**Background**

A server maker runs each server from two or more power supplies in parallel. When one fails, a technician must change it while the server runs. We need that hot-plug supply: a closed module that turns mains into 12 V. Volume is 200,000 a year.

**Goals**

- 12 V at 100 A on 200 to 240 V mains, and at least 800 W on 100 to 127 V.
- 12 V standby at 2.5 A whenever mains is present.
- Full output through a 10 ms mains dropout.
- At least 90% efficiency at full load.
- Exhaust no more than 20 K above the intake air, which reaches 40 °C.
- Exchange without tools. A thumb frees the lock with less than 30 N.
- The lock can't be freed while the cord is plugged in (connector bodies 18 to 20 mm thick).
- Mass up to 1.2 kg.

**Constraints**

- Case: 86.4 x 38.5 mm, each ±0.4, and 190.5 long. Over the front 30 mm, parts may rise 4 mm above it. Parts may project 45 mm ahead of the front plane.
- Card edge into the server's socket: 83.5 wide, 1.6 thick, 11 beyond the case's rear, underside 8 above the case's underside, 2 x 32 contacts at 2.54. 26 contacts carry +12 V and 26 the return. Unplugging takes up to 100 N.
- Lock window in the bay's right wall: 16 high, at mid-height, from 5.5 to 17.5 behind the front plane. The wall stands up to 0.5 off the case.
- A headed stud in the bay's roof (neck 2.5, head 5.5, reaching 3.5 into the case) rests 8 right of centre and 6 inside the rear edge. Only a unit the right way up may pass it.
- The case must touch the bay's steel roof, up to 1.5 above it, for earth.
- Mains arrives by a 10 A IEC 60320 C13 cord at the front.
- Air enters at the rear and leaves at the front.
- Safety to IEC 62368-1, with reinforced insulation between mains and output.

---

**What the bay and the cord leave open**

The bay fixes the case, the card edge and the board's height. The cord fixes a C14 inlet. With 30 W of standby, at 200 V and 92% efficiency the unit draws 1230 / 0.92 / 200 = 6.7 A. At 100 V, 830 W at 90% takes 9.2 A, and the inlet's 10 A is enough down to 83%.

I budget 100 W of loss at full load. The main mechanical load cases are 100 N on the handle to free the card, the same 100 N on the lock if someone pulls without releasing it, and a thumb on the release.

**One board, mains in front, 12 V behind**

The socket puts the board's top 9.6 mm above the case's underside, which leaves 27.5 mm below the insulated cover. Two stacked boards would halve that, and neither half would take the 26 mm high main transformer or the 25 mm bulk capacitor. So there is one main board, with two small control cards upright on it.

The board's mains parts lie ahead of a line 139 mm behind the front plane, and its output parts behind it. Transformers and insulated signal parts bridge the line on the board. The drive transformers are the tightest of the transformers: their lead holes are 9.1 mm apart edge to edge, enough for 8 mm of surface distance once the pads are kept small.

The mains-side power devices lose 46 W (12 + 6 x 5 + 4). They are screwed to two aluminium extrusions, 56.5 and 44 mm long with nine fins each, which run along the airflow. Two smaller finned sinks stand over the output rectifiers on 0.25 mm insulating pads.

**A fan taller than the case**

Removing 100 W at a 20 K rise from 40 °C takes 100 / (1.13 x 1005 x 20) = 4.4 l/s. The case is 36.9 mm high inside, so a fan wholly within it would be a 35 mm size, with about three quarters of the area of a 40 mm one. The bay allows 4 mm of extra height at the front, so I use a 40 x 40 x 28 fan rated 14 l/s in free air. It stands 2.5 mm above the cover, and its rubber gasket 3.2 mm.

The inlet goes beside it, upright. Laid flat, its 31 mm flange, an 8.5 mm handle leg and a 5.5 mm latch opening would need 45 mm, and only 41.4 is free. Upright they need 37.5.

Air enters through ten windows in the rear grille, about 900 mm² in all.

**Carrying 100 A to the card edge**

Each of the 26 contacts per pole carries 3.85 A. Ahead of them, four tinned copper busbars, two per pole, help the board's copper. At 50 A a bar 15.5 x 1.5 mm in section runs at 2.2 A/mm². Its 2.5 x 1.5 pins run at 13 A/mm², but lose only about 0.02 W each in the board's thickness. The bars' rear ends slope away and clear the grille by 3 mm.

**A lock in 3.4 mm**

Between the side wall and the board there is 3.4 mm. A pivoted bolt would need a pin and a coil spring besides, three pieces to fit where one can do. A flat leaf of hardened stainless steel, 1 mm thick and 17 wide, fits along the wall and is both spring and bolt. Two teeth bent from it stand 2.3 mm out of the case. A slope of about 20 degrees lets them ride in, and their square front faces hold.

From the first rivet it is 38 mm to the end of the teeth's flat tops and 70 mm to the thumb. Drawing the teeth flush takes 6 x 200,000 x 1.42 x 2.3 / (38² x (210 - 38)) = 16 N. An opening in the front panel stops the leaf at about 21 N. The strain across the rivet hole is then 0.33%.

A pull on the locked unit acts on the teeth outside the leaf's plane, so it bends the leaf outward against the wall and doesn't free it. At 100 N the stress at the rivet hole is at most about 100 x 3.6 / 2.2 = 160 MPa, a quarter of that at release.

The thumb tab moves towards the inlet. An 18 mm connector stops it after 2.1 mm, with the teeth still at least 2.3 - 2.1 x 38 / 70 = 1.2 mm proud.

**Pulling 100 N out of thin sheet**

The handle is a fixed loop of glass-filled nylon around the fan's outlet, with 20 mm between its bar and the fan guard. One leg is screwed to the panel's face. The other can't be: beside the fan opening only 3.4 mm of face remains. A lug therefore runs straight forward out of the panel's side flange and takes that leg's screw from the side. Half the pull gives 50 N / 3.9 mm² = 13 MPa in the lug.

The face at the first leg has to bend. I make the panel 1.0 mm thick, against 0.8 for the case, and put the leg next to the 6 mm step between the fan's and the inlet's faces, which stiffens it. The screw's 5.5 mm head alone would bear on only 15 mm² of the face, which might then yield locally well below 100 N. So a steel plate, 15 x 7.2 mm and 1.5 mm thick, lies behind the panel under the head and spreads the pull. The screw still reaches 7 mm into the nylon. This is still the weakest place in the load path.

**Closing, earthing and insulating the case**

Base and cover are 0.8 mm galvanised steel. Three tongues on the cover hook into the base, and four M3 screws close it. The threads are in drawn collars, which hold 3.6 turns in the base's sheet.

Two bronze clips on the cover arch 1.9 mm up to the bay's roof. A slot in the cover's rear admits the keying stud. On an inverted unit the stud meets the uncut edge of the floor.

Live parts come closer than 2.5 mm to the steel in places: the mains-side fins end 1.2 mm from the cover's wall. Polycarbonate film, 0.25 mm thick, lines base and cover. A flap of the lower film also shuts nearly three quarters of the gap under the board, so that air goes over the parts.

**Processes at 200,000 a year**

- Base, cover, panel, latch, clips, busbars and the plate at the handle's leg come from progressive dies. Each piece keeps one thickness, with reliefs at the bends.
- Handle and tab are injection moulded, with cored pockets and side cores. The fan's silicone gasket is compression moulded.
- Films, labels and thermal pads are cut with steel rule dies.
- Heat sinks are sawn from extrusions, then drilled; the two long ones are also tapped.
- The main board has six layers of 2 oz copper, with mains tracks on the inner ones.

Fan, guard, inlet, LED, magnetics, semiconductors, standoffs, rivets and screws are bought.

**Order of assembly**

1. Set the standoffs in the base and rivet on the front panel.
2. Fit gasket, fan and guard, then the handle while its inner screw, with the steel plate under its head, can still be reached. Snap in LED and inlet.
3. Rivet the latch, press on its tab, and screw down the earth lead.
4. Lay in the lower film, screw down the finished board, and push on the mains, fan and LED plugs from above.
5. Fit clips and film to the cover, hook it in, and drive four screws. Label.

**Check against the brief**

- Case 86.4 x 38.5 x 190.5 and card edge (83.5 wide, 1.6 thick, 11 proud, underside 8 up): met as drawn.
- Front height: met, 3.2 mm of 4. Projection: met, 37.5 mm of 45.
- Lock window and stud: met. The teeth span 14.8 mm of 16 and lie 6 to 15.5 mm behind the front plane, within 5.5 to 17.5. The stud's 2.5 mm neck has a 3.2 mm slot, and its 5.5 mm head enters by a 7 mm notch.
- Release force: met, 16 N of 30 by calculation.
- No release with the cord in: met for 18 to 20 mm bodies. With the bay's wall 0.5 mm off, 0.7 mm of tooth still engages.
- Exchange without tools: met, by thumb tab and handle.
- Roof contact: met, 1.9 mm of free height for a 1.5 mm gap.
- 100 N on the handle: to be tested. I estimate about 100 MPa in the panel. The plate under the leg's screw is there against local yielding, but I have no figure for how much it leaves. Before release the handle must hold 100 N without the panel yielding.
- Output, low-mains power and standby: to be tested.
- Dropout: not shown for every capacitor. 680 µF falling from 387 to 320 V carries 1280 W for 12.6 ms, and for 10.1 ms if the capacitor is 20% low. That leaves nothing for ageing or for the larger ripple. Before release either the capacitor must grow, or the main transformer needs fewer primary turns so that the output holds below 320 V.
- Efficiency: to be tested; the budget gives 92%.
- Exhaust rise: to be tested. Full load needs full fan speed, since the rectifiers are estimated at 110 to 120 °C even then.
- Insulation: laid out for 8 mm over the board's surface; to be tested, as is the rest of IEC 62368-1.
- Mass: about 1.0 kg estimated; to be weighed.

design.py (build123d, millimetres) builds the pieces and their assembly, and ends with product, the parts list, where each made piece names the folder of its shop programs. Its other words: bodies: what moves as one, the first standing still; joins: how the copies of a body hold; joints: a tree, each at 0 in the pose drawn; flexible: thin and springy; cables: drawn only; order: each copy with the way it comes from, and how far; show: about six seconds of the product at work; set: formed after fitting; part_of: the larger machine; limbs: a latch, tab or flap that bends as part of its piece; yearly: how many are made in a year; spec: the ratings, loads, sizes and flows of such a product; turn: leaves its place by turning; tools: tool points with their payload. Part 1 of 2:

FILE: design.py
from math import hypot, radians, tan

from build123d import *


# Case. x runs from the inlet's face to the card edge; the latch is on the -y side.
LENGTH, WIDTH, HEIGHT = 190.5, 86.4, 38.5
SHEET, BEND_R = 0.8, 0.65
PANEL_T, PANEL_R = 1.0, 0.8  # the front panel is thicker, since it carries the handle
RELIEF, PLAY, LAP = 1.0, 0.1, 0.02
SIDE, MID_Z, HALF = WIDTH / 2, HEIGHT / 2, SHEET / 2
INNER, CEILING = SIDE - SHEET, HEIGHT - SHEET
CORNER = BEND_R + SHEET + 0.5  # a relief runs this far past a corner
NOSE_X, STEP_Y = -6.0, -10.7  # the fan's face stands ahead of the inlet's
FLANGE_W, SEAT_W, SEAT_L = 4.2, 9.0, 9.0  # the base's top flange, wider at each screw
KERB_Y, KERB_H, KERB_END, KERB_EAR = INNER - 2 * PLAY, 4.5, 178.0, (10.0, 24.0)  # the base's low far wall
COVER_SCREWS, NOSE_SCREW = [(4.0, -38.0), (84.5, -38.0), (184.0, -38.0)], (-1.2, -5.8)
LOCATOR, LOCATOR_NOTCH = (23.2, 45.5), (21.2, 47.5)
TONGUES, TONGUE_W, TONGUE_L = (13.5, 105.0, 165.0), 10.0, 4.5
BACKSTOP_X, BACKSTOP_Z, BACKSTOP_L = 187.2, (23.8, 27.8), 2.1
M3, M3_CLEAR, COLLAR_H = 3.0, 3.4, 1.0  # a tapped collar holds 3.6 turns, all that the sheet gives
SINK_D, SINK_HOLE, SINK_CONE = 6.0, 4.0, 120  # countersink for thin-head screws
RIVET_D, RIVET_HEAD, RIVET_BORE, RIVET_HOLE = 3.5, 4.6, 2.7, 3.6
PANEL_RIVETS = [(4.7, 7.0), (4.7, 31.5)]
LATCH_RIVETS, GRILLE_RIVET = [(47.0, 21.7), (62.5, 18.8)], (183.5, 24.3)
KERB_RIVETS, FLANGE_X, EAR_L, GRILLE_EAR_W = [(0.0, 6.5), (5.0, MID_Z)], 12.0, 4.3, 12.0  # flanges and ears inside the case

# Cover
WINDOW, WINDOW_PITCH, WINDOW_Z, GRILLE_FOOT = (14.0, 6.8), (16.1, 8.4), 27.6, 16.7
WINDOW_STEPS, WINDOW_STEP_Z = ((-13.0, -3.0), (25.0, 34.3)), 32.3
KEY_Y, KEY_FOOT = -8.0, 34.7
KEYHOLE = [(181.7, 6.0), (183.5, 6.0), (184.5, 3.2), (187.2, 3.2), (189.0, 7.0), (LENGTH, 7.0)]  # x and width
FAN_CUT_Y, LIP_X, LIP_RISE, LIP_ANGLE = (-1.8, 39.8), 25.6, 2.2, 60
RECESS_AT, RECESS, RECESS_DEPTH = (116.2, 3.9), (99.5, 71.8), 0.3
HOOK_X, HOOK_Z = 5.0, (27.0, 33.0)
CLIP_X, CLIP_Y, CLIP_W, CLIP_T, CLIP_R = 36.6, (10.5, 28.5), 4.2, 0.08, 8.5
CLIP_WEB, CLIP_SLOTS, CLIP_SLOPE = 10.5, (2.2, 1.2), 35
CLIP_FOOT, CLIP_HOOK = 3.5, 2.5
LABEL_T, RATING_LABEL, RATING_AT, BARCODE_LABEL, BARCODE_AT = 0.1, (94.0, 60.0), (114.3, 9.2), (12.0, 25.0), (10.0, -18.0)
LINER_T, LINER_R, LINER_X, LINER_TOP = 0.25, 0.5, (25.0, 158.0), 33.5
BAFFLE_Y = -20.0  # a flap of the base liner shuts the way under the board from here to the far wall

# Fan 40 x 28, holes 32 apart
FAN, FAN_DEPTH, FAN_PITCH, FAN_BORE, FAN_BARREL, FAN_FLANGE = 40.0, 28.0, 32.0, 38.0, 43.0, 3.5
FAN_HUB, FAN_BLADES, FAN_HOLE = 20.0, 7, 3.5
FAN_Y, FAN_Z, FAN_EAR, FAN_CORNER, ISOLATOR_EAR = 19.0, 21.0, 8.5, (FAN - FAN_PITCH) / 2, 0.7
FAN_WEB, FAN_LAND, FAN_SCREW_HOLE = 4.0, 6.0, 4.5  # the panel's metal under the fan's opening and round its screws
ISOLATOR_T, SQUEEZE = 1.0, 0.2  # the fan seats on four collars of the panel
FAN_X = NOSE_X + PANEL_T + ISOLATOR_T - SQUEEZE
FAN_HOLES = [(FAN_Y + y * FAN_PITCH / 2, FAN_Z + z * FAN_PITCH / 2) for y in (-1, 1) for z in (-1, 1)]
GUARD_WIRE, GUARD_RINGS, GUARD_RISE = 1.2, (6.5, 12.5), 1.6

# Inlet, IEC 60320 C14: recess 24.25 x 16.3, pins 2 x 4, 14 apart, earth 4 off and 3 longer
INLET_Y, INLET_FLANGE, INLET_BODY, INLET_RECESS = -23.3, (31.0, 23.5, 3.5), (27.4, 19.8, 16.5), (24.25, 16.3, 18.0)
INLET_PINS, INLET_TAG = [(-7.0, -2.0, 13.0), (7.0, -2.0, 13.0), (0.0, 2.0, 16.0)], 5.0
LED_AT, LED_D = (-5.3, 30.4), 5.0

# Latch
LATCH_T, LATCH_R, LATCH_W, LATCH_END, LATCH_ROOT = 1.0, 1.5, 17.0, 67.5, 44.0
JOG_X, TAB_Y = -11.0, -36.2
BLADE_W, BLADE_X, SLOT_L, BARB = 10.0, -26.5, 9.0, 0.2  # barbs catch behind the thumb tab's slot
TOOTH_X, TOOTH_PROUD, TOOTH_SPAN = (6.0, 15.5), 2.3, 14.8
TOOTH_LAND = 3.0
LATCH_WINDOW, LATCH_SWING = 5.5, 5.8  # the panel's window stops the spring once its teeth are inside the wall
TAB_X, TAB_L, TAB_W, TAB_T, TAB_LOBE = -13.3, 19.0, 18.0, 3.6, (1.2, 2.2)
TAB_LEAD = (3.0, 1.4)  # a slope on the tab's back leads the mains plug past it
DIMPLE_D, DIMPLE_PITCH, DIMPLES = 1.0, 2.0, (7, 7)

# Handle
HANDLE_X, HANDLE_Y, HANDLE_BAND, HANDLE_T, HANDLE_R = -37.5, (-10.7, 42.0), 8.5, 5.0, 16.0
HANDLE_RIM, HANDLE_WEB, HANDLE_RIB, RIB_PITCH = 1.4, 2.0, 1.2, 9.0
LUG_X, LUG_Y, LUG_W, LUG_SCREW_X, BOSS = -14.0, KERB_Y - SHEET - PANEL_T, 8.5, -10.2, (7.6, 7.9, 7.0)
LEG_Y, LEG_BOSS_L, CHANNEL_W = -6.0, 11.0, LUG_W + 2 * PLAY
LEG_PLATE, LEG_PLATE_Y = (15.0, 7.2, 1.5), -5.15  # between the panel's step and the fan, below the LED
PILOT_D, PILOT_DEPTH, DRAFT = 2.3, 9.5, 1.0

# Main board. Its card edge is the common slot's: 83.5 wide, 11 proud, 2 x 32 positions at 2.54.
BOARD_T, BOARD_Z, BOARD_X, CARD_W, CARD_PROUD, BEVEL = 1.6, 8.0, 26.0, 83.5, 11.0, (1.1, 20)
FINGERS, FINGER_PITCH, FINGER_X = 32, 2.54, 194.5
BOARD_TOP = BOARD_Z + BOARD_T
BOARD_NEAR, BOARD_SHOULDER = -39.0, 160.0  # clears the latch spring and the liner
BOARD_SCREWS, BOARD_HOLE = [(31.0, -33.0), (31.0, 12.0), (186.5, -30.5), (186.5, 30.5)], 3.2
STANDOFF_D, STANDOFF_SHANK, STANDOFF_FLARE = 6.0, 4.2, 5.2
EARTH_POST, WASHER_T, SPRING_WASHER_T, TERMINAL_T = (14.0, -7.0), 0.4, 0.8, 0.8
BOARD_PADS = [(116.0, 5.0), (140.0, 33.0)]  # under the middle of the board and beside its plugs
BUSBAR_X, BUSBAR_Y, BUSBAR_PITCH, BUSBAR_PIN = 178.5, 2.0, 5.8, 2.5  # two for the return, two for 12 V
BUSBAR_SPAN, BUSBAR_T, BUSBAR_Z, BUSBAR_STEP = 17.0, 1.5, (2.5, 18.0), (4.5, 3.5)

# Heat sinks and cards
SINK_Y, SINK_WEB, SINK_BOSS, FIN_L, EAVE_L, FIN_T, FIN_PITCH = 26.5, 3.5, 4.5, 11.2, 7.0, 1.0, 3.0
FINS, SCREW_GAP = (6, 3), 3.4  # below and above the devices' screws
SINK_SCREW_Z = (FINS[0] - 1) * FIN_PITCH + FIN_T + SCREW_GAP / 2
BOOST_SINK, BOOST_HOLES = (30.0, 86.5), (41.5, 58.5, 69.5, 80.5)
BRIDGE_SINK, BRIDGE_HOLES = (87.5, 131.5), (93.0, 104.0, 115.0, 126.0)
SINK_PIN_D, SINK_PIN_DEPTH, SINK_PIN_INSET, TAB_THICK, RECTIFIER_T = 1.6, 4.0, 3.0, 2.7, 3.5
OUTPUT_SINK_AT, OUTPUT_SINK, OUTPUT_FINS, OUTPUT_PITCH, THERMAL_PAD_T = (170.5, 24.0), (24.0, 18.0, 25.0), 6, 3.4, 0.25
OUTPUT_SINK_PINS = [(-2.5, y) for y in (-OUTPUT_PITCH, OUTPUT_PITCH)]
SHORT_SINK_AT, SHORT_SINK, SHORT_PAD, SHORT_PAD_Y = (162.0, -1.6), (10.0, OUTPUT_SINK[1], 20.0), (11.0, 14.5), 0.6
SHORT_SINK_PINS = [(x, -2 * OUTPUT_PITCH) for x in (-2, 2)]  # at one end, clear of the rectifiers underneath
BOOST_CARD_W, BRIDGE_CARD_W, CARD_H, CARD_LIFT = 32.0, 38.0, 25.0, 0.5
HEADER_PINS, HEADER_Y, HEADER_REACH = 12, 3.0, 4.0
BULK_D, BULK_L = 25.0, 60.0  # its vent end has 5 mm of room

# Leads of the parts on the main board (x, y, diameter), and where each part stands
LEAD_L, LEAD_PLAY, BARRIER_X = BOARD_T + 1.2, 0.3, 139.0  # mains lies ahead of the barrier, the output behind it
LEADS = {
    "Filter choke": [(x, y, 1.2) for y in (-6, 6) for x in (-4, 4)],
    "Boost choke": [(-8, 0, 1.4), (8, 0, 1.4)],
    "Output choke": [(x, 6, 2.5) for x in (-10.4, -6.2, 6.2, 10.4)],
    "Bulk capacitor": [(BULK_L / 2 + 2, y, 1.0) for y in (5, -5)],
    "Bridge rectifier": [(5.08 * (i - 1.5), -4.5, 1.2) for i in range(4)],
    "Transistor": [(-2.54, -3.6, 0.9), (0, -6.2, 0.9), (2.54, -3.6, 0.9)],
    "Boost diode": [(-2.54, -3.6, 0.9), (2.54, -3.6, 0.9)],
    "Main transformer": [(-14, 6, 1.2), (-14, -2, 1.2)] + [(x, y, 2.5) for y in (-11.5, 0, 11.5) for x in (9.5, 13.7)],
    "Standby transformer": [(-8.5, y, 0.7) for y in (5.1, 1.2, -2.7, -5.1)] + [(8.5, y, 0.9) for y in (2.5, -2.5)],
    "Drive transformer": [(-5, y, 0.6) for y in (4, 1.9, -1.9, -4)] + [(5, y, 0.6) for y in (2.5, -2.5)],
    "Header": [(2.54 * (i - (HEADER_PINS - 1) / 2), -BOARD_T - HEADER_REACH, 0.7) for i in range(HEADER_PINS)],
    "Busbar": [(x * BUSBAR_SPAN / 2, 0, 2.9) for x in (-1, 1)],
    "Sink pin": [(0, 0, SINK_PIN_D)],
}
PLACES = {
    "Filter choke": [(52.5, -21.3), (45.5, 1.0)],
    "Boost choke": [(77.0, 1.5)],
    "Output choke": [(170.0, -30.0)],
    "Bulk capacitor": [(93.5, -25.5)],
    "Bridge rectifier": [(BOOST_HOLES[0], SINK_Y)],
    "Transistor": [(x, SINK_Y) for x in BOOST_HOLES[1:3] + BRIDGE_HOLES],
    "Boost diode": [(BOOST_HOLES[3], SINK_Y)],
    "Main transformer": [(BARRIER_X, 4.0)],
    "Standby transformer": [(BARRIER_X, -31.5)],
    "Drive transformer": [(BARRIER_X, 24.5), (BARRIER_X, -17.8)],
    "Header": [(105.0, -7.0), (165.0, 40.2)],
    "Busbar": [(BUSBAR_X, BUSBAR_Y + (i - 1.5) * BUSBAR_PITCH) for i in range(4)],
    "Sink pin": [(x, SINK_Y + SINK_WEB / 2) for a, b in (BOOST_SINK, BRIDGE_SINK) for x in (a + SINK_PIN_INSET, b - SINK_PIN_INSET)]
    + [(x + dx, y + dy) for (x, y), pins in ((OUTPUT_SINK_AT, OUTPUT_SINK_PINS), (SHORT_SINK_AT, SHORT_SINK_PINS)) for dx, dy in pins],
}
MAINS_PLUG, MAINS_PITCH, FAN_PLUG, LED_PLUG = (30.9, -22.0), 7.92, (152.0, 30.5), (150.0, 24.5)  # JST VH, and two JST PH

UP, DOWN, ALL = (Align.CENTER, Align.CENTER, Align.MIN), (Align.CENTER, Align.CENTER, Align.MAX), (-250, 250)


def about(centre, size):
    return centre - size / 2, centre + size / 2


def span(x, y, z):
    """A box between two values on each axis."""
    low, high = Vector(min(x), min(y), min(z)), Vector(max(x), max(y), max(z))
    return Solid.make_box(*(high - low), Plane(low))


def near(x, z, y=-SIDE):
    """A place on a face that looks to the latch's side."""
    return Location((x, y, z), (90, 0, 0))


def far(x, z, y=SIDE):
    return Location((x, y, z), (-90, 0, 0))


def front(y, z, x=NOSE_X):
    return Location((x, y, z), (0, -90, 0))


def below(x, y, z=0):
    return Location((x, y, z), (180, 0, 0))


def bent(plane, points, between, thickness=SHEET, *radii):
    """Sheet bent along a middle line in the plane, between two values of the third axis. The inner radii repeat in turn."""
    points, way = [Vector(p) for p in points], sum(plane.z_dir)
    with BuildPart() as strip:
        with BuildSketch(plane.offset(way * between[0])):
            with BuildLine():
                start = points[0]
                for corner, end, radius in zip(points[1:], points[2:], (radii or (BEND_R,)) * len(points)):
                    way_in, way_out = (corner - start).normalized(), (end - corner).normalized()
                    lead = (radius + thickness / 2) * tan(radians(way_in.get_angle(way_out) / 2))
                    leg = Line(start, corner - way_in * lead)
                    start = TangentArc(leg @ 1, corner + way_out * lead, tangent=way_in) @ 1
                Line(start, points[-1])
            trace(line_width=thickness)
        extrude(amount=between[1] - between[0], dir=plane.z_dir * way)
    return strip.part


def turned(*profile):
    """A solid of revolution about z, from (radius, z) corners."""
    with BuildPart() as part:
        with BuildSketch(Plane.XZ):
            Polygon(*profile, align=None)
        revolve(axis=Axis.Z)
    return part.part


def countersink(d, hole, cone=90):
    depth = (d - hole) / 2 / tan(radians(cone / 2))
    return turned((0, 0), (0, -PANEL_T), (hole / 2, -PANEL_T), (hole / 2, -depth), (d / 2, 0))


def make_base():
    with BuildPart() as base:
        add(bent(Plane.YZ, [(KERB_Y - HALF, KERB_EAR[1]), (KERB_Y - HALF, HALF), (HALF - SIDE, HALF), (HALF - SIDE, CEILING - HALF),
                            (SEAT_W - SIDE, CEILING - HALF)], (NOSE_X, LENGTH)))
        flange = (CEILING - CORNER, HEIGHT)
        add([span((NOSE_X, 0), (-SIDE, STEP_Y), ALL),
             span((KERB_EAR[0], LENGTH), (0, SIDE), (KERB_H, HEIGHT)),
             span((KERB_END, LENGTH), (KERB_Y - CORNER, SIDE), ALL),
             span((LENGTH - CORNER, LENGTH), ALL, flange),
             span(LOCATOR_NOTCH, ALL, flange),
             span((BACKSTOP_X - 0.8, LENGTH), (-SIDE, -INNER), (BACKSTOP_Z[0] - RELIEF, BACKSTOP_Z[1] + RELIEF))], mode=Mode.SUBTRACT)
        for (a, _), (b, _) in zip(COVER_SCREWS, COVER_SCREWS[1:]):
            add(span((a + SEAT_L / 2, b - SEAT_L / 2), (FLANGE_W - SIDE, 0), flange), mode=Mode.SUBTRACT)
        # slots for the cover's tongues and the latch's teeth
        add([span(about(x, TONGUE_W + 1), (KERB_Y - CORNER, SIDE), (0, 2 * SHEET + 0.4)) for x in TONGUES], mode=Mode.SUBTRACT)
        for way in (-1, 1):
            edge = MID_Z + way * TOOTH_SPAN / 2
            add(span((TOOTH_X[0] - 0.7, TOOTH_X[1] + 0.5), (-SIDE, -INNER), (edge + way * 0.3, edge - way * (LATCH_T + LATCH_R))), mode=Mode.SUBTRACT)
        # the locator stands in the cover's notch; the backstop holds the grille's free side
        add(span(LOCATOR, (-SIDE, -INNER), (MID_Z, HEIGHT - 0.3)))
        add(bent(Plane.XY, [(BACKSTOP_X - 2, HALF - SIDE), (BACKSTOP_X, HALF - SIDE), (BACKSTOP_X + BACKSTOP_L, HALF - SIDE + BACKSTOP_L)], BACKSTOP_Z))
        with Locations([(x, y, CEILING) for x, y in COVER_SCREWS]):
            Cylinder(M3 / 2 + HALF, SHEET + COLLAR_H, align=DOWN)
            Cylinder(M3 / 2, SHEET + COLLAR_H, align=DOWN, mode=Mode.SUBTRACT)
        with Locations([near(*p) for p in PANEL_RIVETS + LATCH_RIVETS] + [far(*p, KERB_Y) for p in KERB_RIVETS] + [below(*NOSE_SCREW)]):
            add(countersink(RIVET_HEAD, RIVET_HOLE), mode=Mode.SUBTRACT)
        with Locations([below(*p) for p in BOARD_SCREWS + [EARTH_POST]]):
            add(countersink(STANDOFF_FLARE, STANDOFF_SHANK), mode=Mode.SUBTRACT)
    return base.part


def make_cover():
    top, wall, rear, nose = HEIGHT - HALF, SIDE - HALF, LENGTH - HALF, NOSE_X + PANEL_T
    tongue_z, ear = SHEET + PLAY + HALF, INNER - LAP - HALF
    with BuildPart() as cover:
        add(bent(Plane.YZ, [(PLAY - SIDE, top), (wall, top), (wall, 0)], (nose, LENGTH)))
        add([span((nose, 0), (-SIDE, STEP_Y), ALL),
             span((nose, LIP_X + 1), FAN_CUT_Y, ALL),
             span(LOCATOR_NOTCH, (-SIDE, 0.5 - INNER), ALL),
             span((LENGTH - CORNER, LENGTH), ALL, (HEIGHT - CORNER, HEIGHT)),
             span(about(HOOK_X, 2), (INNER, SIDE), (HOOK_Z[0] - 0.7, HOOK_Z[1] + 0.7))], mode=Mode.SUBTRACT)
        # tongues that hook into the base, the lip behind the fan, the grille and its ear
        for x in TONGUES:
            add(span(about(x, TONGUE_W + 2 * RELIEF), (INNER, SIDE), (0, SHEET + CORNER)), mode=Mode.SUBTRACT)
            add(bent(Plane.YZ, [(wall, KERB_H), (wall, tongue_z), (SIDE - TONGUE_L, tongue_z)], about(x, TONGUE_W)))
        add(bent(Plane.XZ, [(LIP_X + 2, top), (LIP_X, top), (LIP_X - LIP_RISE / tan(radians(LIP_ANGLE)), top + LIP_RISE)],
                 (FAN_CUT_Y[0] + 2, FAN_CUT_Y[1] - 2)))
        add(bent(Plane.XZ, [(LENGTH - 5, top), (rear, top), (rear, GRILLE_FOOT)], (PLAY - INNER, INNER - CORNER)))
        add(bent(Plane.XY, [(rear, INNER - 3), (rear, ear), (GRILLE_RIVET[0] - EAR_L, ear)], about(GRILLE_RIVET[1], GRILLE_EAR_W)))
        with BuildSketch(Plane.YZ.offset(LENGTH)):
            with Locations((0, WINDOW_Z)), GridLocations(*WINDOW_PITCH, 5, 2):
                RectangleRounded(*WINDOW, 0.5)
            for a, b in WINDOW_STEPS:
                with Locations((a, WINDOW_STEP_Z)):
                    Rectangle(b - a, WINDOW[1], align=Align.MIN, mode=Mode.SUBTRACT)
        extrude(amount=-SHEET, mode=Mode.SUBTRACT)
        # the keyhole takes the bay's headed stud
        with BuildSketch(Plane.XY.offset(KEY_FOOT)):
            Polygon([(x, KEY_Y - w / 2) for x, w in KEYHOLE] + [(x, KEY_Y + w / 2) for x, w in KEYHOLE[::-1]], align=None)
        extrude(amount=HEIGHT, mode=Mode.SUBTRACT)
        for edge, length in zip(about(CLIP_X, CLIP_WEB), (-CLIP_SLOTS[0], CLIP_SLOTS[1])):
            add([span((edge, edge + length), about(y, CLIP_W + 0.5), (CEILING, HEIGHT)) for y in CLIP_Y], mode=Mode.SUBTRACT)
        # the label's recess is pressed down
        for z, mode in ((CEILING, Mode.ADD), (HEIGHT, Mode.SUBTRACT)):
            with BuildSketch(Plane((*RECESS_AT, z))):
                RectangleRounded(RECESS[0] + 2 * RECESS_DEPTH, RECESS[1] + 2 * RECESS_DEPTH, 1 + RECESS_DEPTH)
            extrude(amount=RECESS_DEPTH, dir=(0, 0, -1), taper=45, mode=mode)
        with Locations([(x, y, HEIGHT) for x, y in COVER_SCREWS + [NOSE_SCREW]]):
            add(countersink(SINK_D, SINK_HOLE, SINK_CONE), mode=Mode.SUBTRACT)
        with Locations(far(*GRILLE_RIVET)):
            add(countersink(RIVET_HEAD, RIVET_HOLE), mode=Mode.SUBTRACT)
            Cylinder(RIVET_HOLE / 2, 2 * SHEET + LAP, align=DOWN, mode=Mode.SUBTRACT)
    return cover.part

def make_front_panel():
    half, corner = PANEL_T / 2, PANEL_R + PANEL_T + 0.5
    face, ear, step, back = NOSE_X + half, LUG_Y + half, STEP_Y + half, LUG_Y + PANEL_T
    far_ears, tab_y = (back - corner, SIDE), about(NOSE_SCREW[1], 6.2)
    with BuildPart() as panel:
        add(bent(Plane.XY, [(PANEL_RIVETS[0][0] + EAR_L, half - INNER), (half, half - INNER), (half, step), (face, step), (face, ear),
                            (HOOK_X, ear), (HOOK_X, SIDE)], (SHEET + PLAY, CEILING - PLAY), PANEL_T, PANEL_R))
        add(span(about(face, PANEL_T), about(FAN_Y, FAN), (MID_Z, FAN_Z + FAN / 2)))
        add([span(ALL, (-SIDE, SEAT_W + 0.5 - SIDE), (CEILING - SHEET - PLAY, HEIGHT)),
             *[span(ALL, (STEP_Y - corner, tab_y[1] + RELIEF), z) for z in ((0, SHEET + corner), (CEILING - corner, HEIGHT))],
             *[span(ALL, (-SIDE, corner - INNER), z) for z in ((0, CORNER), (CEILING - CORNER, HEIGHT))],
             *[span(ALL, far_ears, z) for z in ((0, CORNER), (HOOK_Z[1], HEIGHT))],
             span((HOOK_X - corner, LENGTH), far_ears, (0, HOOK_Z[0])),
             span((NOSE_X, NOSE_X + PANEL_R + PANEL_T), (FAN_Y, SIDE), about(MID_Z, LUG_W + 2 * RELIEF)),
             span(ALL, (-SIDE, LATCH_WINDOW - INNER), about(MID_Z, LATCH_W + 0.6))], mode=Mode.SUBTRACT)
        # the handle's lug and the tabs for the cover's screw and the floor's rivet
        tab_x = NOSE_SCREW[0] + EAR_L
        add(bent(Plane.XZ, [(tab_x, SHEET + half), (face, SHEET + half), (face, CEILING - half), (tab_x, CEILING - half)], tab_y, PANEL_T, PANEL_R))
        add([span((LUG_X, 0), (LUG_Y, back), about(MID_Z, LUG_W)), span((0, FLANGE_X), (LUG_Y, back), (CORNER, HOOK_Z[0] - RELIEF))])
        with Locations((*NOSE_SCREW, CEILING)):
            Cylinder(M3 / 2 + half, PANEL_T + COLLAR_H, align=DOWN)
            Cylinder(M3 / 2, PANEL_T + COLLAR_H, align=DOWN, mode=Mode.SUBTRACT)
        with BuildSketch(Plane.YZ.offset(NOSE_X)):
            with Locations((FAN_Y, FAN_Z)):
                Circle(FAN_BORE / 2)
                with Locations((0, FAN_WEB - FAN_BORE / 2)):  # a web under the opening ties the panel's two sides
                    Rectangle(FAN, FAN_WEB, align=(Align.CENTER, Align.MAX), mode=Mode.SUBTRACT)
                with GridLocations(FAN_PITCH, FAN_PITCH, 2, 2):
                    Circle(FAN_LAND, mode=Mode.SUBTRACT)
                    Circle(FAN_SCREW_HOLE / 2)
                Rectangle(FAN - 2 * FAN_EAR, FAN, align=(Align.CENTER, Align.MIN))
            with Locations(LED_AT):
                Circle(LED_D / 2)
            with Locations((LEG_Y, MID_Z)):
                Circle(M3_CLEAR / 2)
        extrude(amount=PANEL_T, mode=Mode.SUBTRACT)
        with Locations([front(y, z, FAN_X) for y, z in FAN_HOLES]):
            add(ring(FAN_SCREW_HOLE + PANEL_T, FAN_SCREW_HOLE, ISOLATOR_T - SQUEEZE))
        with BuildSketch(Plane(front(INLET_Y, MID_Z, 0))):
            RectangleRounded(INLET_BODY[0] + 2 * PLAY, INLET_BODY[1] + 2 * PLAY, 1)
        extrude(amount=-PANEL_T, mode=Mode.SUBTRACT)
        with Locations([near(*p, -INNER) for p in PANEL_RIVETS] + [far(*p, back) for p in KERB_RIVETS] + [below(*NOSE_SCREW, SHEET)]):
            Cylinder(RIVET_HOLE / 2, PANEL_T, align=DOWN, mode=Mode.SUBTRACT)
        with Locations(far(LUG_SCREW_X, MID_Z, back)):
            add(countersink(SINK_D, SINK_HOLE, SINK_CONE), mode=Mode.SUBTRACT)
    return panel.part


def make_latch_spring():
    leaf, tip, edge = LATCH_T / 2 - INNER, -SIDE - TOOTH_PROUD, TOOTH_SPAN / 2
    with BuildPart() as spring:
        add(bent(Plane.XY, [(LATCH_END, leaf), (JOG_X, leaf), (JOG_X, TAB_Y), (BLADE_X, TAB_Y)], about(0, LATCH_W), LATCH_T, LATCH_R))
        for way in (-1, 1):
            add([span(ALL, (TAB_Y - LATCH_R - LATCH_T, 0), (way * BLADE_W / 2, way * LATCH_W)),
                 span((TOOTH_X[0] - 1.3, TOOTH_X[1] + 1.3), ALL, (way * (edge - LATCH_T - LATCH_R), way * LATCH_W))], mode=Mode.SUBTRACT)
            tooth = way * (edge - LATCH_T / 2)
            add(bent(Plane.YZ, [(leaf, 0), (leaf, tooth), (tip, tooth)], TOOTH_X, LATCH_T, LATCH_R))
        with BuildSketch():  # the teeth's lead-in
            Polygon((TOOTH_X[0] + TOOTH_LAND, tip), (TOOTH_X[1], tip), (TOOTH_X[1], -SIDE), align=None)
        extrude(amount=LATCH_W, both=True, mode=Mode.SUBTRACT)
        with BuildSketch(Plane.XZ.offset(-TAB_Y)):
            barb_x = TAB_X - SLOT_L
            Polygon((BLADE_X, -BLADE_W / 2), (barb_x, -BLADE_W / 2 - BARB), (barb_x, BLADE_W / 2 + BARB), (BLADE_X, BLADE_W / 2), align=None)
        extrude(amount=LATCH_T / 2, both=True)
        with Locations([near(x, z - MID_Z, -INNER) for x, z in LATCH_RIVETS]):
            Cylinder(RIVET_HOLE / 2, LATCH_T, align=DOWN, mode=Mode.SUBTRACT)
    return spring.part


def blade_slot():
    """The thumb tab's slot. Its mouth clears the barbs; it narrows to grip the latch's blade."""
    with BuildPart() as slot:
        with BuildSketch(Plane.YZ):
            Rectangle(LATCH_T + 0.12, BLADE_W + 2 * (BARB + PLAY))
        with BuildSketch(Plane.YZ.offset(-SLOT_L)):
            Rectangle(LATCH_T - 0.07, BLADE_W + 0.05)
        loft()
    return slot.part


def barb_pocket():
    """It cores out the thumb tab's back beyond the slot."""
    with BuildPart() as pocket:
        with BuildSketch(Plane.XZ.offset(-TAB_T / 2)):
            with Locations((PLAY - SLOT_L, 0)):
                RectangleRounded(TAB_L - SLOT_L - TAB_LEAD[0], TAB_W - 4, 1, align=(Align.MAX, Align.CENTER))
        extrude(amount=(TAB_T + LATCH_T) / 2 + PLAY, taper=DRAFT)
    return pocket.part


def make_thumb_tab():
    """The slot's mouth is at the origin; the thumb presses on the -y face."""
    with BuildPart() as tab:
        with BuildSketch(Plane.XZ):
            with Locations((-TAB_L / 2, 0)):
                RectangleRounded(TAB_L, TAB_W, 1.5)
        extrude(amount=TAB_T / 2, both=True, taper=DRAFT)
        fillet(tab.edges().group_by(Axis.Y)[0] + tab.edges().group_by(Axis.Y)[-1], 1)
        with BuildSketch(Plane.YZ.offset(-1)):  # the lobe keeps the thumb off the steel
            with BuildLine():
                arc = SagittaArc((-TAB_T / 2, 2 - TAB_W / 2), (-TAB_T / 2, TAB_W / 2 - 2), TAB_LOBE[1])
                Line(arc @ 1, arc @ 0)
            make_face()
        extrude(amount=TAB_LOBE[0], dir=(-1, 0, 0))
        with BuildSketch(Plane.XZ.offset(TAB_T / 2)):
            with Locations((-TAB_L / 2 - 1, 0)), GridLocations(DIMPLE_PITCH, DIMPLE_PITCH, *DIMPLES):
                Circle(DIMPLE_D / 2)
        extrude(amount=-0.4, taper=10, mode=Mode.SUBTRACT)
        with BuildSketch():
            with Locations((-TAB_L, TAB_T / 2)):
                Polygon((0, 0), (0, -TAB_LEAD[1]), (TAB_LEAD[0], 0), align=None)
        extrude(amount=TAB_W, both=True, mode=Mode.SUBTRACT)
        add([blade_slot(), barb_pocket()], mode=Mode.SUBTRACT)
    return tab.part


def handle_band(inset):
    """The handle's U in plan, narrowed from its edges and ends."""
    width = HANDLE_Y[1] - HANDLE_Y[0]
    with BuildSketch() as band:
        with Locations((0, sum(HANDLE_Y) / 2)):
            for off, mode in ((inset, Mode.ADD), (HANDLE_BAND - inset, Mode.SUBTRACT)):
                RectangleRounded(2 * (-HANDLE_X - off), width - 2 * off, HANDLE_R - off, mode=mode)
        with Locations((NOSE_X - inset, HANDLE_Y[0]), (LUG_X - inset, HANDLE_Y[1])):
            Rectangle(2 * width, width + 1, align=(Align.MIN, Align.CENTER), mode=Mode.SUBTRACT)
    return band.sketch


def handle_cores():
    """The pilot hole in the near leg; the far leg's pilot hole, and its channel for the lug."""
    pilot = Solid.make_cylinder(PILOT_D / 2, PILOT_DEPTH)
    return [front(LEG_Y, 0) * pilot, near(LUG_SCREW_X, 0, LUG_Y) * pilot + span((LUG_X - PLAY, NOSE_X), (LUG_Y, SIDE), about(0, CHANNEL_W))]


def make_handle():
    bend_x, middle = HANDLE_X + HANDLE_R, sum(HANDLE_Y) / 2
    with BuildSketch() as pockets:
        add(handle_band(HANDLE_RIM))
        with Locations((HANDLE_X, middle)), GridLocations(0, RIB_PITCH, 1, 3):
            Rectangle(2 * HANDLE_BAND, HANDLE_RIB, mode=Mode.SUBTRACT)
        for y, angle in ((HANDLE_Y[1] - HANDLE_R, 135), (HANDLE_Y[0] + HANDLE_R, 225), (HANDLE_Y[0] + HANDLE_R, 275)):
            with Locations(Location((bend_x, y), angle)):
                Rectangle(HANDLE_R, HANDLE_RIB, align=(Align.MIN, Align.CENTER), mode=Mode.SUBTRACT)
    with BuildPart() as cores:
        extrude(Pos(0, 0, HANDLE_WEB / 2) * pockets.sketch, amount=HANDLE_T)
        fillet(cores.edges(), 0.5)
        mirror(about=Plane.XY)
    with BuildPart() as handle:
        extrude(handle_band(0), amount=HANDLE_T / 2, both=True, taper=DRAFT)
        add(cores.part, mode=Mode.SUBTRACT)
        with BuildSketch():  # the boss inside the lug
            with Locations((LUG_SCREW_X - 0.3, LUG_Y)):
                Rectangle(*BOSS[:2], align=(Align.CENTER, Align.MAX))
        extrude(amount=BOSS[2] / 2, both=True, taper=DRAFT / 2)
        with BuildSketch():  # lips over the lug's edges keep the handle from tilting
            with Locations((LUG_X + PLAY, LUG_Y + PANEL_T)):
                Rectangle(NOSE_X - LUG_X - SHEET, PANEL_T + HANDLE_WEB, align=(Align.MIN, Align.MAX))
        extrude(amount=CHANNEL_W / 2 + HANDLE_RIM, both=True, taper=DRAFT / 2)
        with Locations(front(LEG_Y, 0)):
            Cylinder(BOSS[2] / 2, LEG_BOSS_L, align=UP)
        add(handle_cores(), mode=Mode.SUBTRACT)
    return handle.part


def make_leg_plate():
    """It spreads the pull of the near leg's screw over the panel's back, which is z = 0. The screw is at the origin."""
    with BuildPart() as plate:
        with BuildSketch():
            with Locations((0, LEG_PLATE_Y - LEG_Y)):
                RectangleRounded(*LEG_PLATE[:2], 1)
            Circle(BOARD_HOLE / 2, mode=Mode.SUBTRACT)
        extrude(amount=-LEG_PLATE[2])
    return plate.part


def make_earth_clip():
    """It arches over the cover's web, whose top is z = 0. One end hooks round the web; the other slides under the cover."""
    slope, foot_z = tan(radians(CLIP_SLOPE)), -SHEET - CLIP_T / 2
    crown = CLIP_WEB / 2 * slope + hypot(1, slope) * CLIP_T / 2
    knee, hook = (crown - foot_z) / slope, CLIP_WEB / 2 + 3 * PLAY
    return bent(Plane.XZ, [(-knee - CLIP_FOOT, foot_z), (-knee, foot_z), (0, crown), (hook, crown - hook * slope), (hook, foot_z), (hook - CLIP_HOOK, foot_z)],
                about(0, CLIP_W), CLIP_T, 0.5, CLIP_R, 0.3, 0.3)


def make_isolator():
    """A frame ahead of the fan, with two ears that lap over the fan's top corners."""
    with BuildPart() as isolator:
        with BuildSketch(Plane.XY.offset(ISOLATOR_T)):
            with Locations((FAN / 2 + ISOLATOR_EAR, 0)), GridLocations(0, FAN - FAN_EAR - 1, 1, 2):
                RectangleRounded(ISOLATOR_EAR + 2, FAN_EAR - 1, 1, align=(Align.MAX, Align.CENTER))
        extrude(amount=-ISOLATOR_T - FAN_FLANGE / 2)
        with BuildSketch() as outline:
            RectangleRounded(FAN, FAN, FAN_CORNER)
        extrude(amount=ISOLATOR_T)
        extrude(outline.sketch, amount=-FAN_FLANGE, mode=Mode.SUBTRACT)
        Cylinder(FAN_BORE / 2 - 0.5, ISOLATOR_T, align=UP, mode=Mode.SUBTRACT)
        with GridLocations(FAN_PITCH, FAN_PITCH, 2, 2):
            Cylinder((FAN_SCREW_HOLE + PANEL_T) / 2 + PLAY, ISOLATOR_T, align=UP, mode=Mode.SUBTRACT)
    return isolator.part


def make_base_liner():
    wall, floor, edge = BOARD_NEAR - 0.3 - LINER_T / 2, SHEET + LINER_T / 2, SIDE - TONGUE_L - 0.5
    flap = LINER_X[0] - LINER_R - LINER_T / 2
    with BuildPart() as liner:
        add(bent(Plane.YZ, [(wall, LINER_TOP), (wall, floor), (edge, floor)], LINER_X, LINER_T, LINER_R))
        add(bent(Plane.XZ, [(LINER_X[0] + 2, floor), (flap, floor), (flap, BOARD_Z)], (BAFFLE_Y, edge), LINER_T, LINER_R))
        with Locations(BOARD_SCREWS[:2]):
            Cylinder(STANDOFF_D / 2 + 0.3, 2 * SHEET, align=UP, mode=Mode.SUBTRACT)
    return liner.part


def make_cover_liner():
    wall, top = INNER - LINER_T / 2, CEILING - RECESS_DEPTH - LINER_T / 2
    return bent(Plane.YZ, [(SEAT_W + 1 - SIDE, top), (wall, top), (wall, KERB_H + 0.5)], LINER_X, LINER_T, LINER_R)


def label(size):
    with BuildPart() as sticker:
        with BuildSketch():
            RectangleRounded(*size, 1)
        extrude(amount=LABEL_T)
    return sticker.part


def make_rating_label():
    return label(RATING_LABEL)


def make_barcode_label():
    return label(BARCODE_LABEL)


def sink_profile():
    """The devices' face is at 0. The fins point to the far wall, and the top two also reach over the devices."""
    lower = [i * FIN_PITCH for i in range(FINS[0])]
    upper = [SINK_SCREW_Z + SCREW_GAP / 2 + i * FIN_PITCH for i in range(FINS[1])]
    with BuildSketch() as profile:
        Rectangle(SINK_WEB, upper[-1] + FIN_T, align=Align.MIN)
        with Locations((0, SINK_SCREW_Z)):
            Rectangle(SINK_BOSS, SCREW_GAP, align=(Align.MIN, Align.CENTER))
        with Locations([(0, z) for z in lower + upper]):
            Rectangle(SINK_WEB + FIN_L, FIN_T, align=Align.MIN)
        with Locations([(0, z) for z in upper[1:]]):
            Rectangle(EAVE_L, FIN_T, align=(Align.MAX, Align.MIN))
        fillet(profile.vertices(), 0.4)
    return profile.sketch


def heat_sink(ends, holes):
    with BuildPart() as sink:
        extrude(Plane.YZ.offset(ends[0]) * sink_profile(), amount=ends[1] - ends[0], dir=(1, 0, 0))
        with Locations([near(x, SINK_SCREW_Z, 0) for x in holes]):
            Cylinder(M3 / 2, SINK_BOSS + 1, align=DOWN, mode=Mode.SUBTRACT)
        with Locations([(x, SINK_WEB / 2) for x in (ends[0] + SINK_PIN_INSET, ends[1] - SINK_PIN_INSET)]):
            Cylinder(SINK_PIN_D / 2 - 0.025, SINK_PIN_DEPTH + 1, align=UP, mode=Mode.SUBTRACT)
    return sink.part


def make_boost_sink():
    return heat_sink(BOOST_SINK, BOOST_HOLES)


def make_bridge_sink():
    return heat_sink(BRIDGE_SINK, BRIDGE_HOLES)


def output_sink_profile(width, height):
    with BuildSketch() as profile:
        Rectangle(width, SINK_PIN_DEPTH, align=(Align.CENTER, Align.MIN))
        with GridLocations(OUTPUT_PITCH, 0, OUTPUT_FINS, 1):
            Rectangle(FIN_T, height, align=(Align.CENTER, Align.MIN))
        fillet(profile.vertices(), 0.4)
    return profile.sketch


def rectifier_sink(size, pins):
    """One stands over each bank of output rectifiers, whose heat comes up through filled vias."""
    with BuildPart() as sink:
        extrude(Plane.YZ * output_sink_profile(*size[1:]), amount=size[0] / 2, both=True)
        with Locations(pins):
            Cylinder(SINK_PIN_D / 2 - 0.025, SINK_PIN_DEPTH + 1, align=UP, mode=Mode.SUBTRACT)
    return sink.part


def make_output_sink():
    return rectifier_sink(OUTPUT_SINK, OUTPUT_SINK_PINS)


def make_short_sink():
    return rectifier_sink(SHORT_SINK, SHORT_SINK_PINS)


def make_thermal_pad():
    with BuildPart() as pad:
        with BuildSketch():
            RectangleRounded(OUTPUT_SINK[0] + 1, OUTPUT_SINK[1] + 1, 1)
            with Locations(OUTPUT_SINK_PINS):
                Circle(SINK_PIN_D, mode=Mode.SUBTRACT)
        extrude(amount=THERMAL_PAD_T)
    return pad.part


def make_short_pad():
    with BuildPart() as pad:
        with BuildSketch():
            RectangleRounded(*SHORT_PAD, 1)
        extrude(amount=THERMAL_PAD_T)
    return pad.part


def make_busbar():
    """A bridge on two shouldered pins, tall enough to cool the board. Its rear end steps back from the grille."""
    foot, (back, low) = BUSBAR_PIN + 1.5, BUSBAR_STEP
    end = (BUSBAR_SPAN + foot) / 2
    with BuildPart() as bar:
        with BuildSketch(Plane.XZ) as outline:
            Polygon((-end, 0), (end, 0), (end, low), (end - back, low + back), (end - back, BUSBAR_Z[1]), (-end, BUSBAR_Z[1]), align=None)
            fillet(outline.vertices(), 0.7)
            RectangleRounded(BUSBAR_SPAN - foot, 2 * BUSBAR_Z[0], 1, mode=Mode.SUBTRACT)
            with GridLocations(BUSBAR_SPAN, 0, 2, 1):
                RectangleRounded(BUSBAR_PIN, 2 * LEAD_L, 0.7)
        extrude(amount=BUSBAR_T / 2, both=True)
    return bar.part


def make_main_board():
    tip, half, (depth, angle) = LENGTH + CARD_PROUD, CARD_W / 2, BEVEL
    with BuildPart() as board:
        with BuildSketch():
            Polygon((BOARD_X, BOARD_NEAR), (BOARD_SHOULDER, BOARD_NEAR), (BOARD_SHOULDER + BOARD_NEAR + half, -half), (tip - depth, -half),
                    (tip, depth - half), (tip, half - depth), (tip - depth, half), (BOARD_X, half), align=None)
            with Locations(BOARD_SCREWS):
                Circle(BOARD_HOLE / 2, mode=Mode.SUBTRACT)
            for name, leads in LEADS.items():
                for x, y, d in leads:
                    with Locations([(px + x, py + y) for px, py in PLACES[name]]):
                        Circle((d + LEAD_PLAY) / 2, mode=Mode.SUBTRACT)
        extrude(amount=BOARD_T)
        with BuildSketch(Plane.XZ):  # the card edge's bevel
            with Locations((tip, 0), (tip, BOARD_T)):
                Polygon((0, -depth * tan(radians(angle))), (0, depth * tan(radians(angle))), (-depth, 0), align=None)
        extrude(amount=half, both=True, mode=Mode.SUBTRACT)
    return board.part


def control_card(width):
    with BuildPart() as card:
        Box(width, CARD_H, BOARD_T, align=(Align.CENTER, Align.MIN, Align.MIN))
        for x, _, d in LEADS["Header"]:
            with Locations((x, HEADER_Y)):
                Cylinder((d + LEAD_PLAY) / 2, BOARD_T, align=UP, mode=Mode.SUBTRACT)
    return card.part


def make_boost_card():
    return control_card(BOOST_CARD_W)

def make_bridge_card():
    return control_card(BRIDGE_CARD_W)


# Bought parts


def leads(name, rise):
    return [Solid.make_cylinder(d / 2, LEAD_L + rise, Plane((x, y, -LEAD_L))) for x, y, d in LEADS[name]]

def toroid(name, plane, d, bore, width, base):
    """A wound ring, upright on its header."""
    with BuildPart() as choke:
        with BuildSketch(plane.shift_origin((0, 0, d / 2 + 0.5))):
            Circle(d / 2)
            Circle(bore / 2, mode=Mode.SUBTRACT)
        extrude(amount=width / 2, both=True)
        fillet(choke.edges().filter_by(GeomType.CIRCLE), (d - bore) / 5)
        Box(*base, 2, align=UP)
        add(leads(name, 1))
    return choke.part


def transformer(name, length, width, height):
    """A taped ferrite core round its winding, on a bobbin."""
    with BuildPart() as part:
        Box(length, width, 2, align=UP)
        Box(length, width * 0.55, height, align=UP)
        with BuildSketch(Plane.XY.offset(2)):
            RectangleRounded(length * 0.72, width, width / 4)
        extrude(amount=height * 0.85 - 2)
        add(leads(name, 1))
    return part.part


def make_bulk_capacitor(d=BULK_D, length=BULK_L):
    with BuildPart() as can:
        with Locations((0, 0, d / 2)):
            Cylinder(d / 2, length, rotation=(0, 90, 0))
        fillet(can.edges().filter_by(GeomType.CIRCLE), 1)
        add([span((0, x + wire / 2), about(y, wire), about(d / 2, wire)) for x, y, wire in LEADS["Bulk capacitor"]])
        add(leads("Bulk capacitor", d / 2))
    return can.part


def power_device(name, width, tab, thickness, foot=4.8):
    """An insulated package with its back on y = 0, screwed to a sink."""
    with BuildPart() as device:
        add([span(about(0, width), (-tab, 0), (foot, SINK_SCREW_Z + 3.4)), span(about(0, width), (-thickness, 0), (foot, SINK_SCREW_Z - 3.4))])
        add([span(about(x, d), (y - d / 2, -1), (foot, foot + d)) for x, y, d in LEADS[name]] + leads(name, foot + 0.5))
        with Locations(near(0, SINK_SCREW_Z, 0)):
            Cylinder(BOARD_HOLE / 2, tab, align=UP, mode=Mode.SUBTRACT)
    return device.part


def make_header_pin():
    """It runs from a card, whose back is y = 0, down into the main board."""
    z, (_, y, d) = CARD_LIFT + HEADER_Y, LEADS["Header"][0]
    with BuildPart() as pin:
        with BuildLine() as path:
            FilletPolyline((0, 1, z), (0, y, z), (0, y, -LEAD_L), radius=1)
        with BuildSketch(Plane(near(0, z, 1))):
            Circle(d / 2)
        sweep(path=path.line)
    return pin.part


def make_header():
    with BuildPart() as header:
        add(span(about(0, 2.54 * HEADER_PINS), (-BOARD_T - 2.5, -BOARD_T), (0, CARD_LIFT + HEADER_Y + 1.25)))
        with Locations([(x, 0) for x, _, _ in LEADS["Header"]]):
            add(make_header_pin(), mode=Mode.SUBTRACT)
    return header.part


def make_fan_frame():
    """The outlet face is z = 0."""
    with BuildPart() as frame:
        with BuildSketch(Plane.XY, Plane.XY.offset(FAN_FLANGE - FAN_DEPTH)):
            RectangleRounded(FAN, FAN, FAN_CORNER)
        extrude(amount=-FAN_FLANGE)
        with BuildSketch():
            Circle(FAN_BARREL / 2)
            with GridLocations(FAN_PITCH, FAN_PITCH, 2, 2):
                Circle(FAN_CORNER - 0.5)
            Rectangle(FAN, FAN, mode=Mode.INTERSECT)
        extrude(amount=-FAN_DEPTH)
        Cylinder(FAN_BORE / 2, FAN_DEPTH, align=DOWN, mode=Mode.SUBTRACT)
        Cylinder(FAN_HUB / 2, FAN_FLANGE, align=DOWN)
        Cylinder(4, FAN_DEPTH - 6, align=DOWN)
        for angle in (45, 135):
            Box(FAN, 1.5, FAN_FLANGE, rotation=(0, 0, angle), align=DOWN)
        with GridLocations(FAN_PITCH, FAN_PITCH, 2, 2):
            Cylinder(FAN_HOLE / 2, FAN_DEPTH, align=DOWN, mode=Mode.SUBTRACT)
    return frame.part


def make_fan_rotor():
    with BuildPart() as rotor:
        with Locations((0, 0, -FAN_DEPTH / 2 - 2)), PolarLocations(FAN_BORE / 3, FAN_BLADES):
            Box(FAN_BORE / 3, 0.8, 17, rotation=(35, 0, 0))
        Cylinder(FAN_BORE / 2 - 0.5, FAN_DEPTH, align=DOWN, mode=Mode.INTERSECT)
        with Locations((0, 0, -FAN_FLANGE - 0.5)):
            Cylinder(FAN_HUB / 2, FAN_DEPTH - FAN_FLANGE - 2, align=DOWN)
        Cylinder(4.05, FAN_DEPTH - 5.9, align=DOWN, mode=Mode.SUBTRACT)
    return rotor.part


def make_fan_guard():
    """Two wire rings on four legs, each of which ends in an eye."""
    eye, wire = hypot(FAN_PITCH, FAN_PITCH) / 2, GUARD_WIRE / 2
    with BuildPart() as leg:
        add(bent(Plane.XZ, [(GUARD_RINGS[0] - 1, GUARD_RISE), (eye - 7, GUARD_RISE), (eye - 5, wire), (eye - 2.8, wire)], (-wire, wire), GUARD_WIRE))
        with Locations((eye, 0)):
            add(ring(FAN_SCREW_HOLE + 2 * GUARD_WIRE, FAN_SCREW_HOLE, GUARD_WIRE))
    with BuildPart() as guard:
        with Locations((0, 0, GUARD_RISE + wire + 0.2)):
            for radius in GUARD_RINGS:
                Torus(radius, wire)
        with PolarLocations(0, 4, 45):
            add(leg.part)
    return guard.part


def make_inlet():
    """The panel's face is z = 0."""
    floor = INLET_FLANGE[2] - INLET_RECESS[2]
    with BuildPart() as inlet:
        for (length, width, depth), way in ((INLET_FLANGE, 1), (INLET_BODY, -1)):
            with BuildSketch():
                RectangleRounded(length, width, 1.5)
            extrude(amount=way * depth)
        with BuildSketch(Plane.XZ):  # barbs
            for x in about(0, INLET_BODY[0]):
                Polygon((x, -PANEL_T), (x * 1.04, -PANEL_T), (x, -5), align=None)
        extrude(amount=4, both=True)
        with BuildSketch(Plane.XY.offset(floor)) as recess:
            Rectangle(*INLET_RECESS[:2])
            chamfer(recess.vertices().group_by(Axis.Y)[-1], 4.8)
            fillet(recess.vertices().group_by(Axis.Y)[0], 2)
        extrude(amount=INLET_RECESS[2], mode=Mode.SUBTRACT)
        for x, y, length in INLET_PINS:
            add([span(about(x, 2), about(y, 4), (floor, floor + length)), span(about(x, 0.8), about(y, 4), (floor, -INLET_BODY[2] - INLET_TAG))])
    return inlet.part


def make_led():
    """Its holder snaps into the panel from inside."""
    r = LED_D / 2 - 0.03
    with BuildPart() as led:
        add(turned((0, -6), (r, -6), (r, -2), (3, -2), (3, -PANEL_T), (r, -PANEL_T), (r, 0), (r + 0.35, 0), (r - 0.2, 1), (1.5, 1), (1.5, 2), (0, 2)))
        with Locations((0, 0, 2)):
            Sphere(1.5)
    return led.part


def cross_recess(screw, top, depth):
    with BuildPart() as part:
        add(screw)
        with BuildSketch(Plane.XY.offset(top)):
            Rectangle(3.0, 0.7)
            Rectangle(0.7, 3.0)
        extrude(amount=-depth, mode=Mode.SUBTRACT)
    return part.part


def thin_head_screw(length):
    cone = (SINK_D - M3) / 2 / tan(radians(SINK_CONE / 2))
    under = SINK_D / 2 - (SHEET - PLAY) / cone * (SINK_D - M3) / 2
    return cross_recess(turned((0, 0), (0, -length), (M3 / 2, -length), (M3 / 2, PLAY - SHEET), (under, PLAY - SHEET), (SINK_D / 2, 0)), 0, 0.6)


def pan_screw(d, length, head, height):
    body = turned((0, height), (0, -length), (d / 2, -length), (d / 2, 0), (head / 2, 0), (head / 2, height * 0.45), (head * 0.29, height))
    return cross_recess(body, height, 1.4)


def rivet(grip):
    """Flush outside, rolled over inside."""
    r, head, bore = RIVET_D / 2, RIVET_HEAD / 2, RIVET_BORE / 2
    return turned((bore, 0), (bore, -grip - 0.5), (head, -grip - 0.5), (head, -grip), (r, -grip), (r, r - head), (head, 0))


def make_standoff():
    """Its knurled shank is flared into the floor's countersink."""
    body, shank, flare = STANDOFF_D / 2, STANDOFF_SHANK / 2, STANDOFF_FLARE / 2
    return turned((M3 / 2, 0), (flare, 0), (shank, flare - shank), (shank, SHEET), (body, SHEET), (body, BOARD_Z), (M3 / 2, BOARD_Z))


def ring(outer, bore, height):
    return turned((bore / 2, 0), (outer / 2, 0), (outer / 2, height), (bore / 2, height))


def make_ring_terminal():
    with BuildPart() as terminal:
        add([ring(6.5, BOARD_HOLE, TERMINAL_T), span((2.5, 6), about(0, 3), (0, TERMINAL_T))])
        with Locations((7.5, 0, 1.8)):
            Cylinder(1.7, 5, rotation=(0, 90, 0))
    return terminal.part


def on_board(name):
    return [Pos(x, y, BOARD_TOP) for x, y in PLACES[name]]


CARD_PLACES = [near(x, BOARD_TOP + CARD_LIFT, y) for x, y in PLACES["Header"]]
RIVET_PLACES = [far(*p, KERB_Y) for p in KERB_RIVETS] + [below(*NOSE_SCREW)] + [near(*p) for p in PANEL_RIVETS + LATCH_RIVETS]
DEVICE_PLACES = [near(x, BOARD_TOP + SINK_SCREW_Z, SINK_Y - (TAB_THICK if i else RECTIFIER_T)) for i, x in enumerate(BOOST_HOLES + BRIDGE_HOLES)]
EARTH_TOP = BOARD_Z + TERMINAL_T

if __name__ == "__main__":
    case_rivet, cover_screw = rivet(SHEET + PANEL_T), thin_head_screw(4)
    m3_screw, fan_screw = pan_screw(M3, 8, 5.6, 2.4), pan_screw(4.2, 13, 8, 3.5)
    washer, spring_washer = ring(6, BOARD_HOLE, WASHER_T), ring(6.2, BOARD_HOLE, SPRING_WASHER_T)
    standoff, sink_pin, foot = make_standoff(), leads("Sink pin", SINK_PIN_DEPTH)[0], turned((0, 0), (0, -7), (4.2, -7), (5, 0))
    clip, busbar, header, header_pin = make_earth_clip(), make_busbar(), make_header(), make_header_pin()
    transistor, drive_transformer = power_device("Transistor", 10.2, TAB_THICK, 4.6), transformer("Drive transformer", 13, 10, 13)
    filter_choke = toroid("Filter choke", Plane.YZ, 22, 8, 12, (11, 16))
    assembly = Compound(children=[
        make_base(),  # Base-1
        make_cover(),  # Cover-1
        make_front_panel(),  # Front panel-1
        Pos(0, 0, MID_Z) * make_latch_spring(),  # Latch spring-1
        Pos(TAB_X, TAB_Y, MID_Z) * make_thumb_tab(),  # Thumb tab-1
        Pos(0, 0, MID_Z) * make_handle(),  # Handle-1
        front(LEG_Y, MID_Z, NOSE_X + PANEL_T) * make_leg_plate(),  # Leg plate-1
        *[Pos(CLIP_X, y, HEIGHT) * clip for y in CLIP_Y],  # Earth clip
        Pos(*RATING_AT, HEIGHT - RECESS_DEPTH) * make_rating_label(),  # Rating label-1
        Pos(*BARCODE_AT, HEIGHT) * make_barcode_label(),  # Barcode label-1
        make_base_liner(),  # Base liner-1
        make_cover_liner(),  # Cover liner-1
        front(FAN_Y, FAN_Z, FAN_X + SQUEEZE) * make_isolator(),  # Fan isolator-1
        front(FAN_Y, FAN_Z, FAN_X) * make_fan_frame(),  # Fan frame-1
        front(FAN_Y, FAN_Z, FAN_X) * make_fan_rotor(),  # Fan rotor-1
        front(FAN_Y, FAN_Z) * make_fan_guard(),  # Fan guard-1
        front(INLET_Y, MID_Z, 0) * make_inlet(),  # Mains inlet-1
        front(*LED_AT) * make_led(),  # Status LED-1
        Pos(0, 0, BOARD_Z) * make_main_board(),  # Main board-1
        CARD_PLACES[0] * make_boost_card(),  # Boost card-1
        CARD_PLACES[1] * make_bridge_card(),  # Bridge card-1
        Pos(0, SINK_Y, BOARD_TOP) * make_boost_sink(),  # Boost heat sink-1
        Pos(0, SINK_Y, BOARD_TOP) * make_bridge_sink(),  # Bridge heat sink-1
        Pos(*OUTPUT_SINK_AT, BOARD_TOP + THERMAL_PAD_T) * make_output_sink(),  # Output heat sink-1
        Pos(*OUTPUT_SINK_AT, BOARD_TOP) * make_thermal_pad(),  # Thermal pad-1
        Pos(*SHORT_SINK_AT, BOARD_TOP + THERMAL_PAD_T) * make_short_sink(),  # Short heat sink-1
        Pos(SHORT_SINK_AT[0], SHORT_PAD_Y, BOARD_TOP) * make_short_pad(),  # Short thermal pad-1
        *[place * busbar for place in on_board("Busbar")],  # Busbar
        *[place * header for place in on_board("Header")],  # Header
        *[place * Pos(x, 0) * header_pin for place in on_board("Header") for x, _, _ in LEADS["Header"]],  # Header pin
        *[place * sink_pin for place in on_board("Sink pin")],  # Sink pin
        *[place * transistor for place in on_board("Transistor")],  # Transistor
        *[place * filter_choke for place in on_board("Filter choke")],  # Filter choke
        *[place * drive_transformer for place in on_board("Drive transformer")],  # Drive transformer
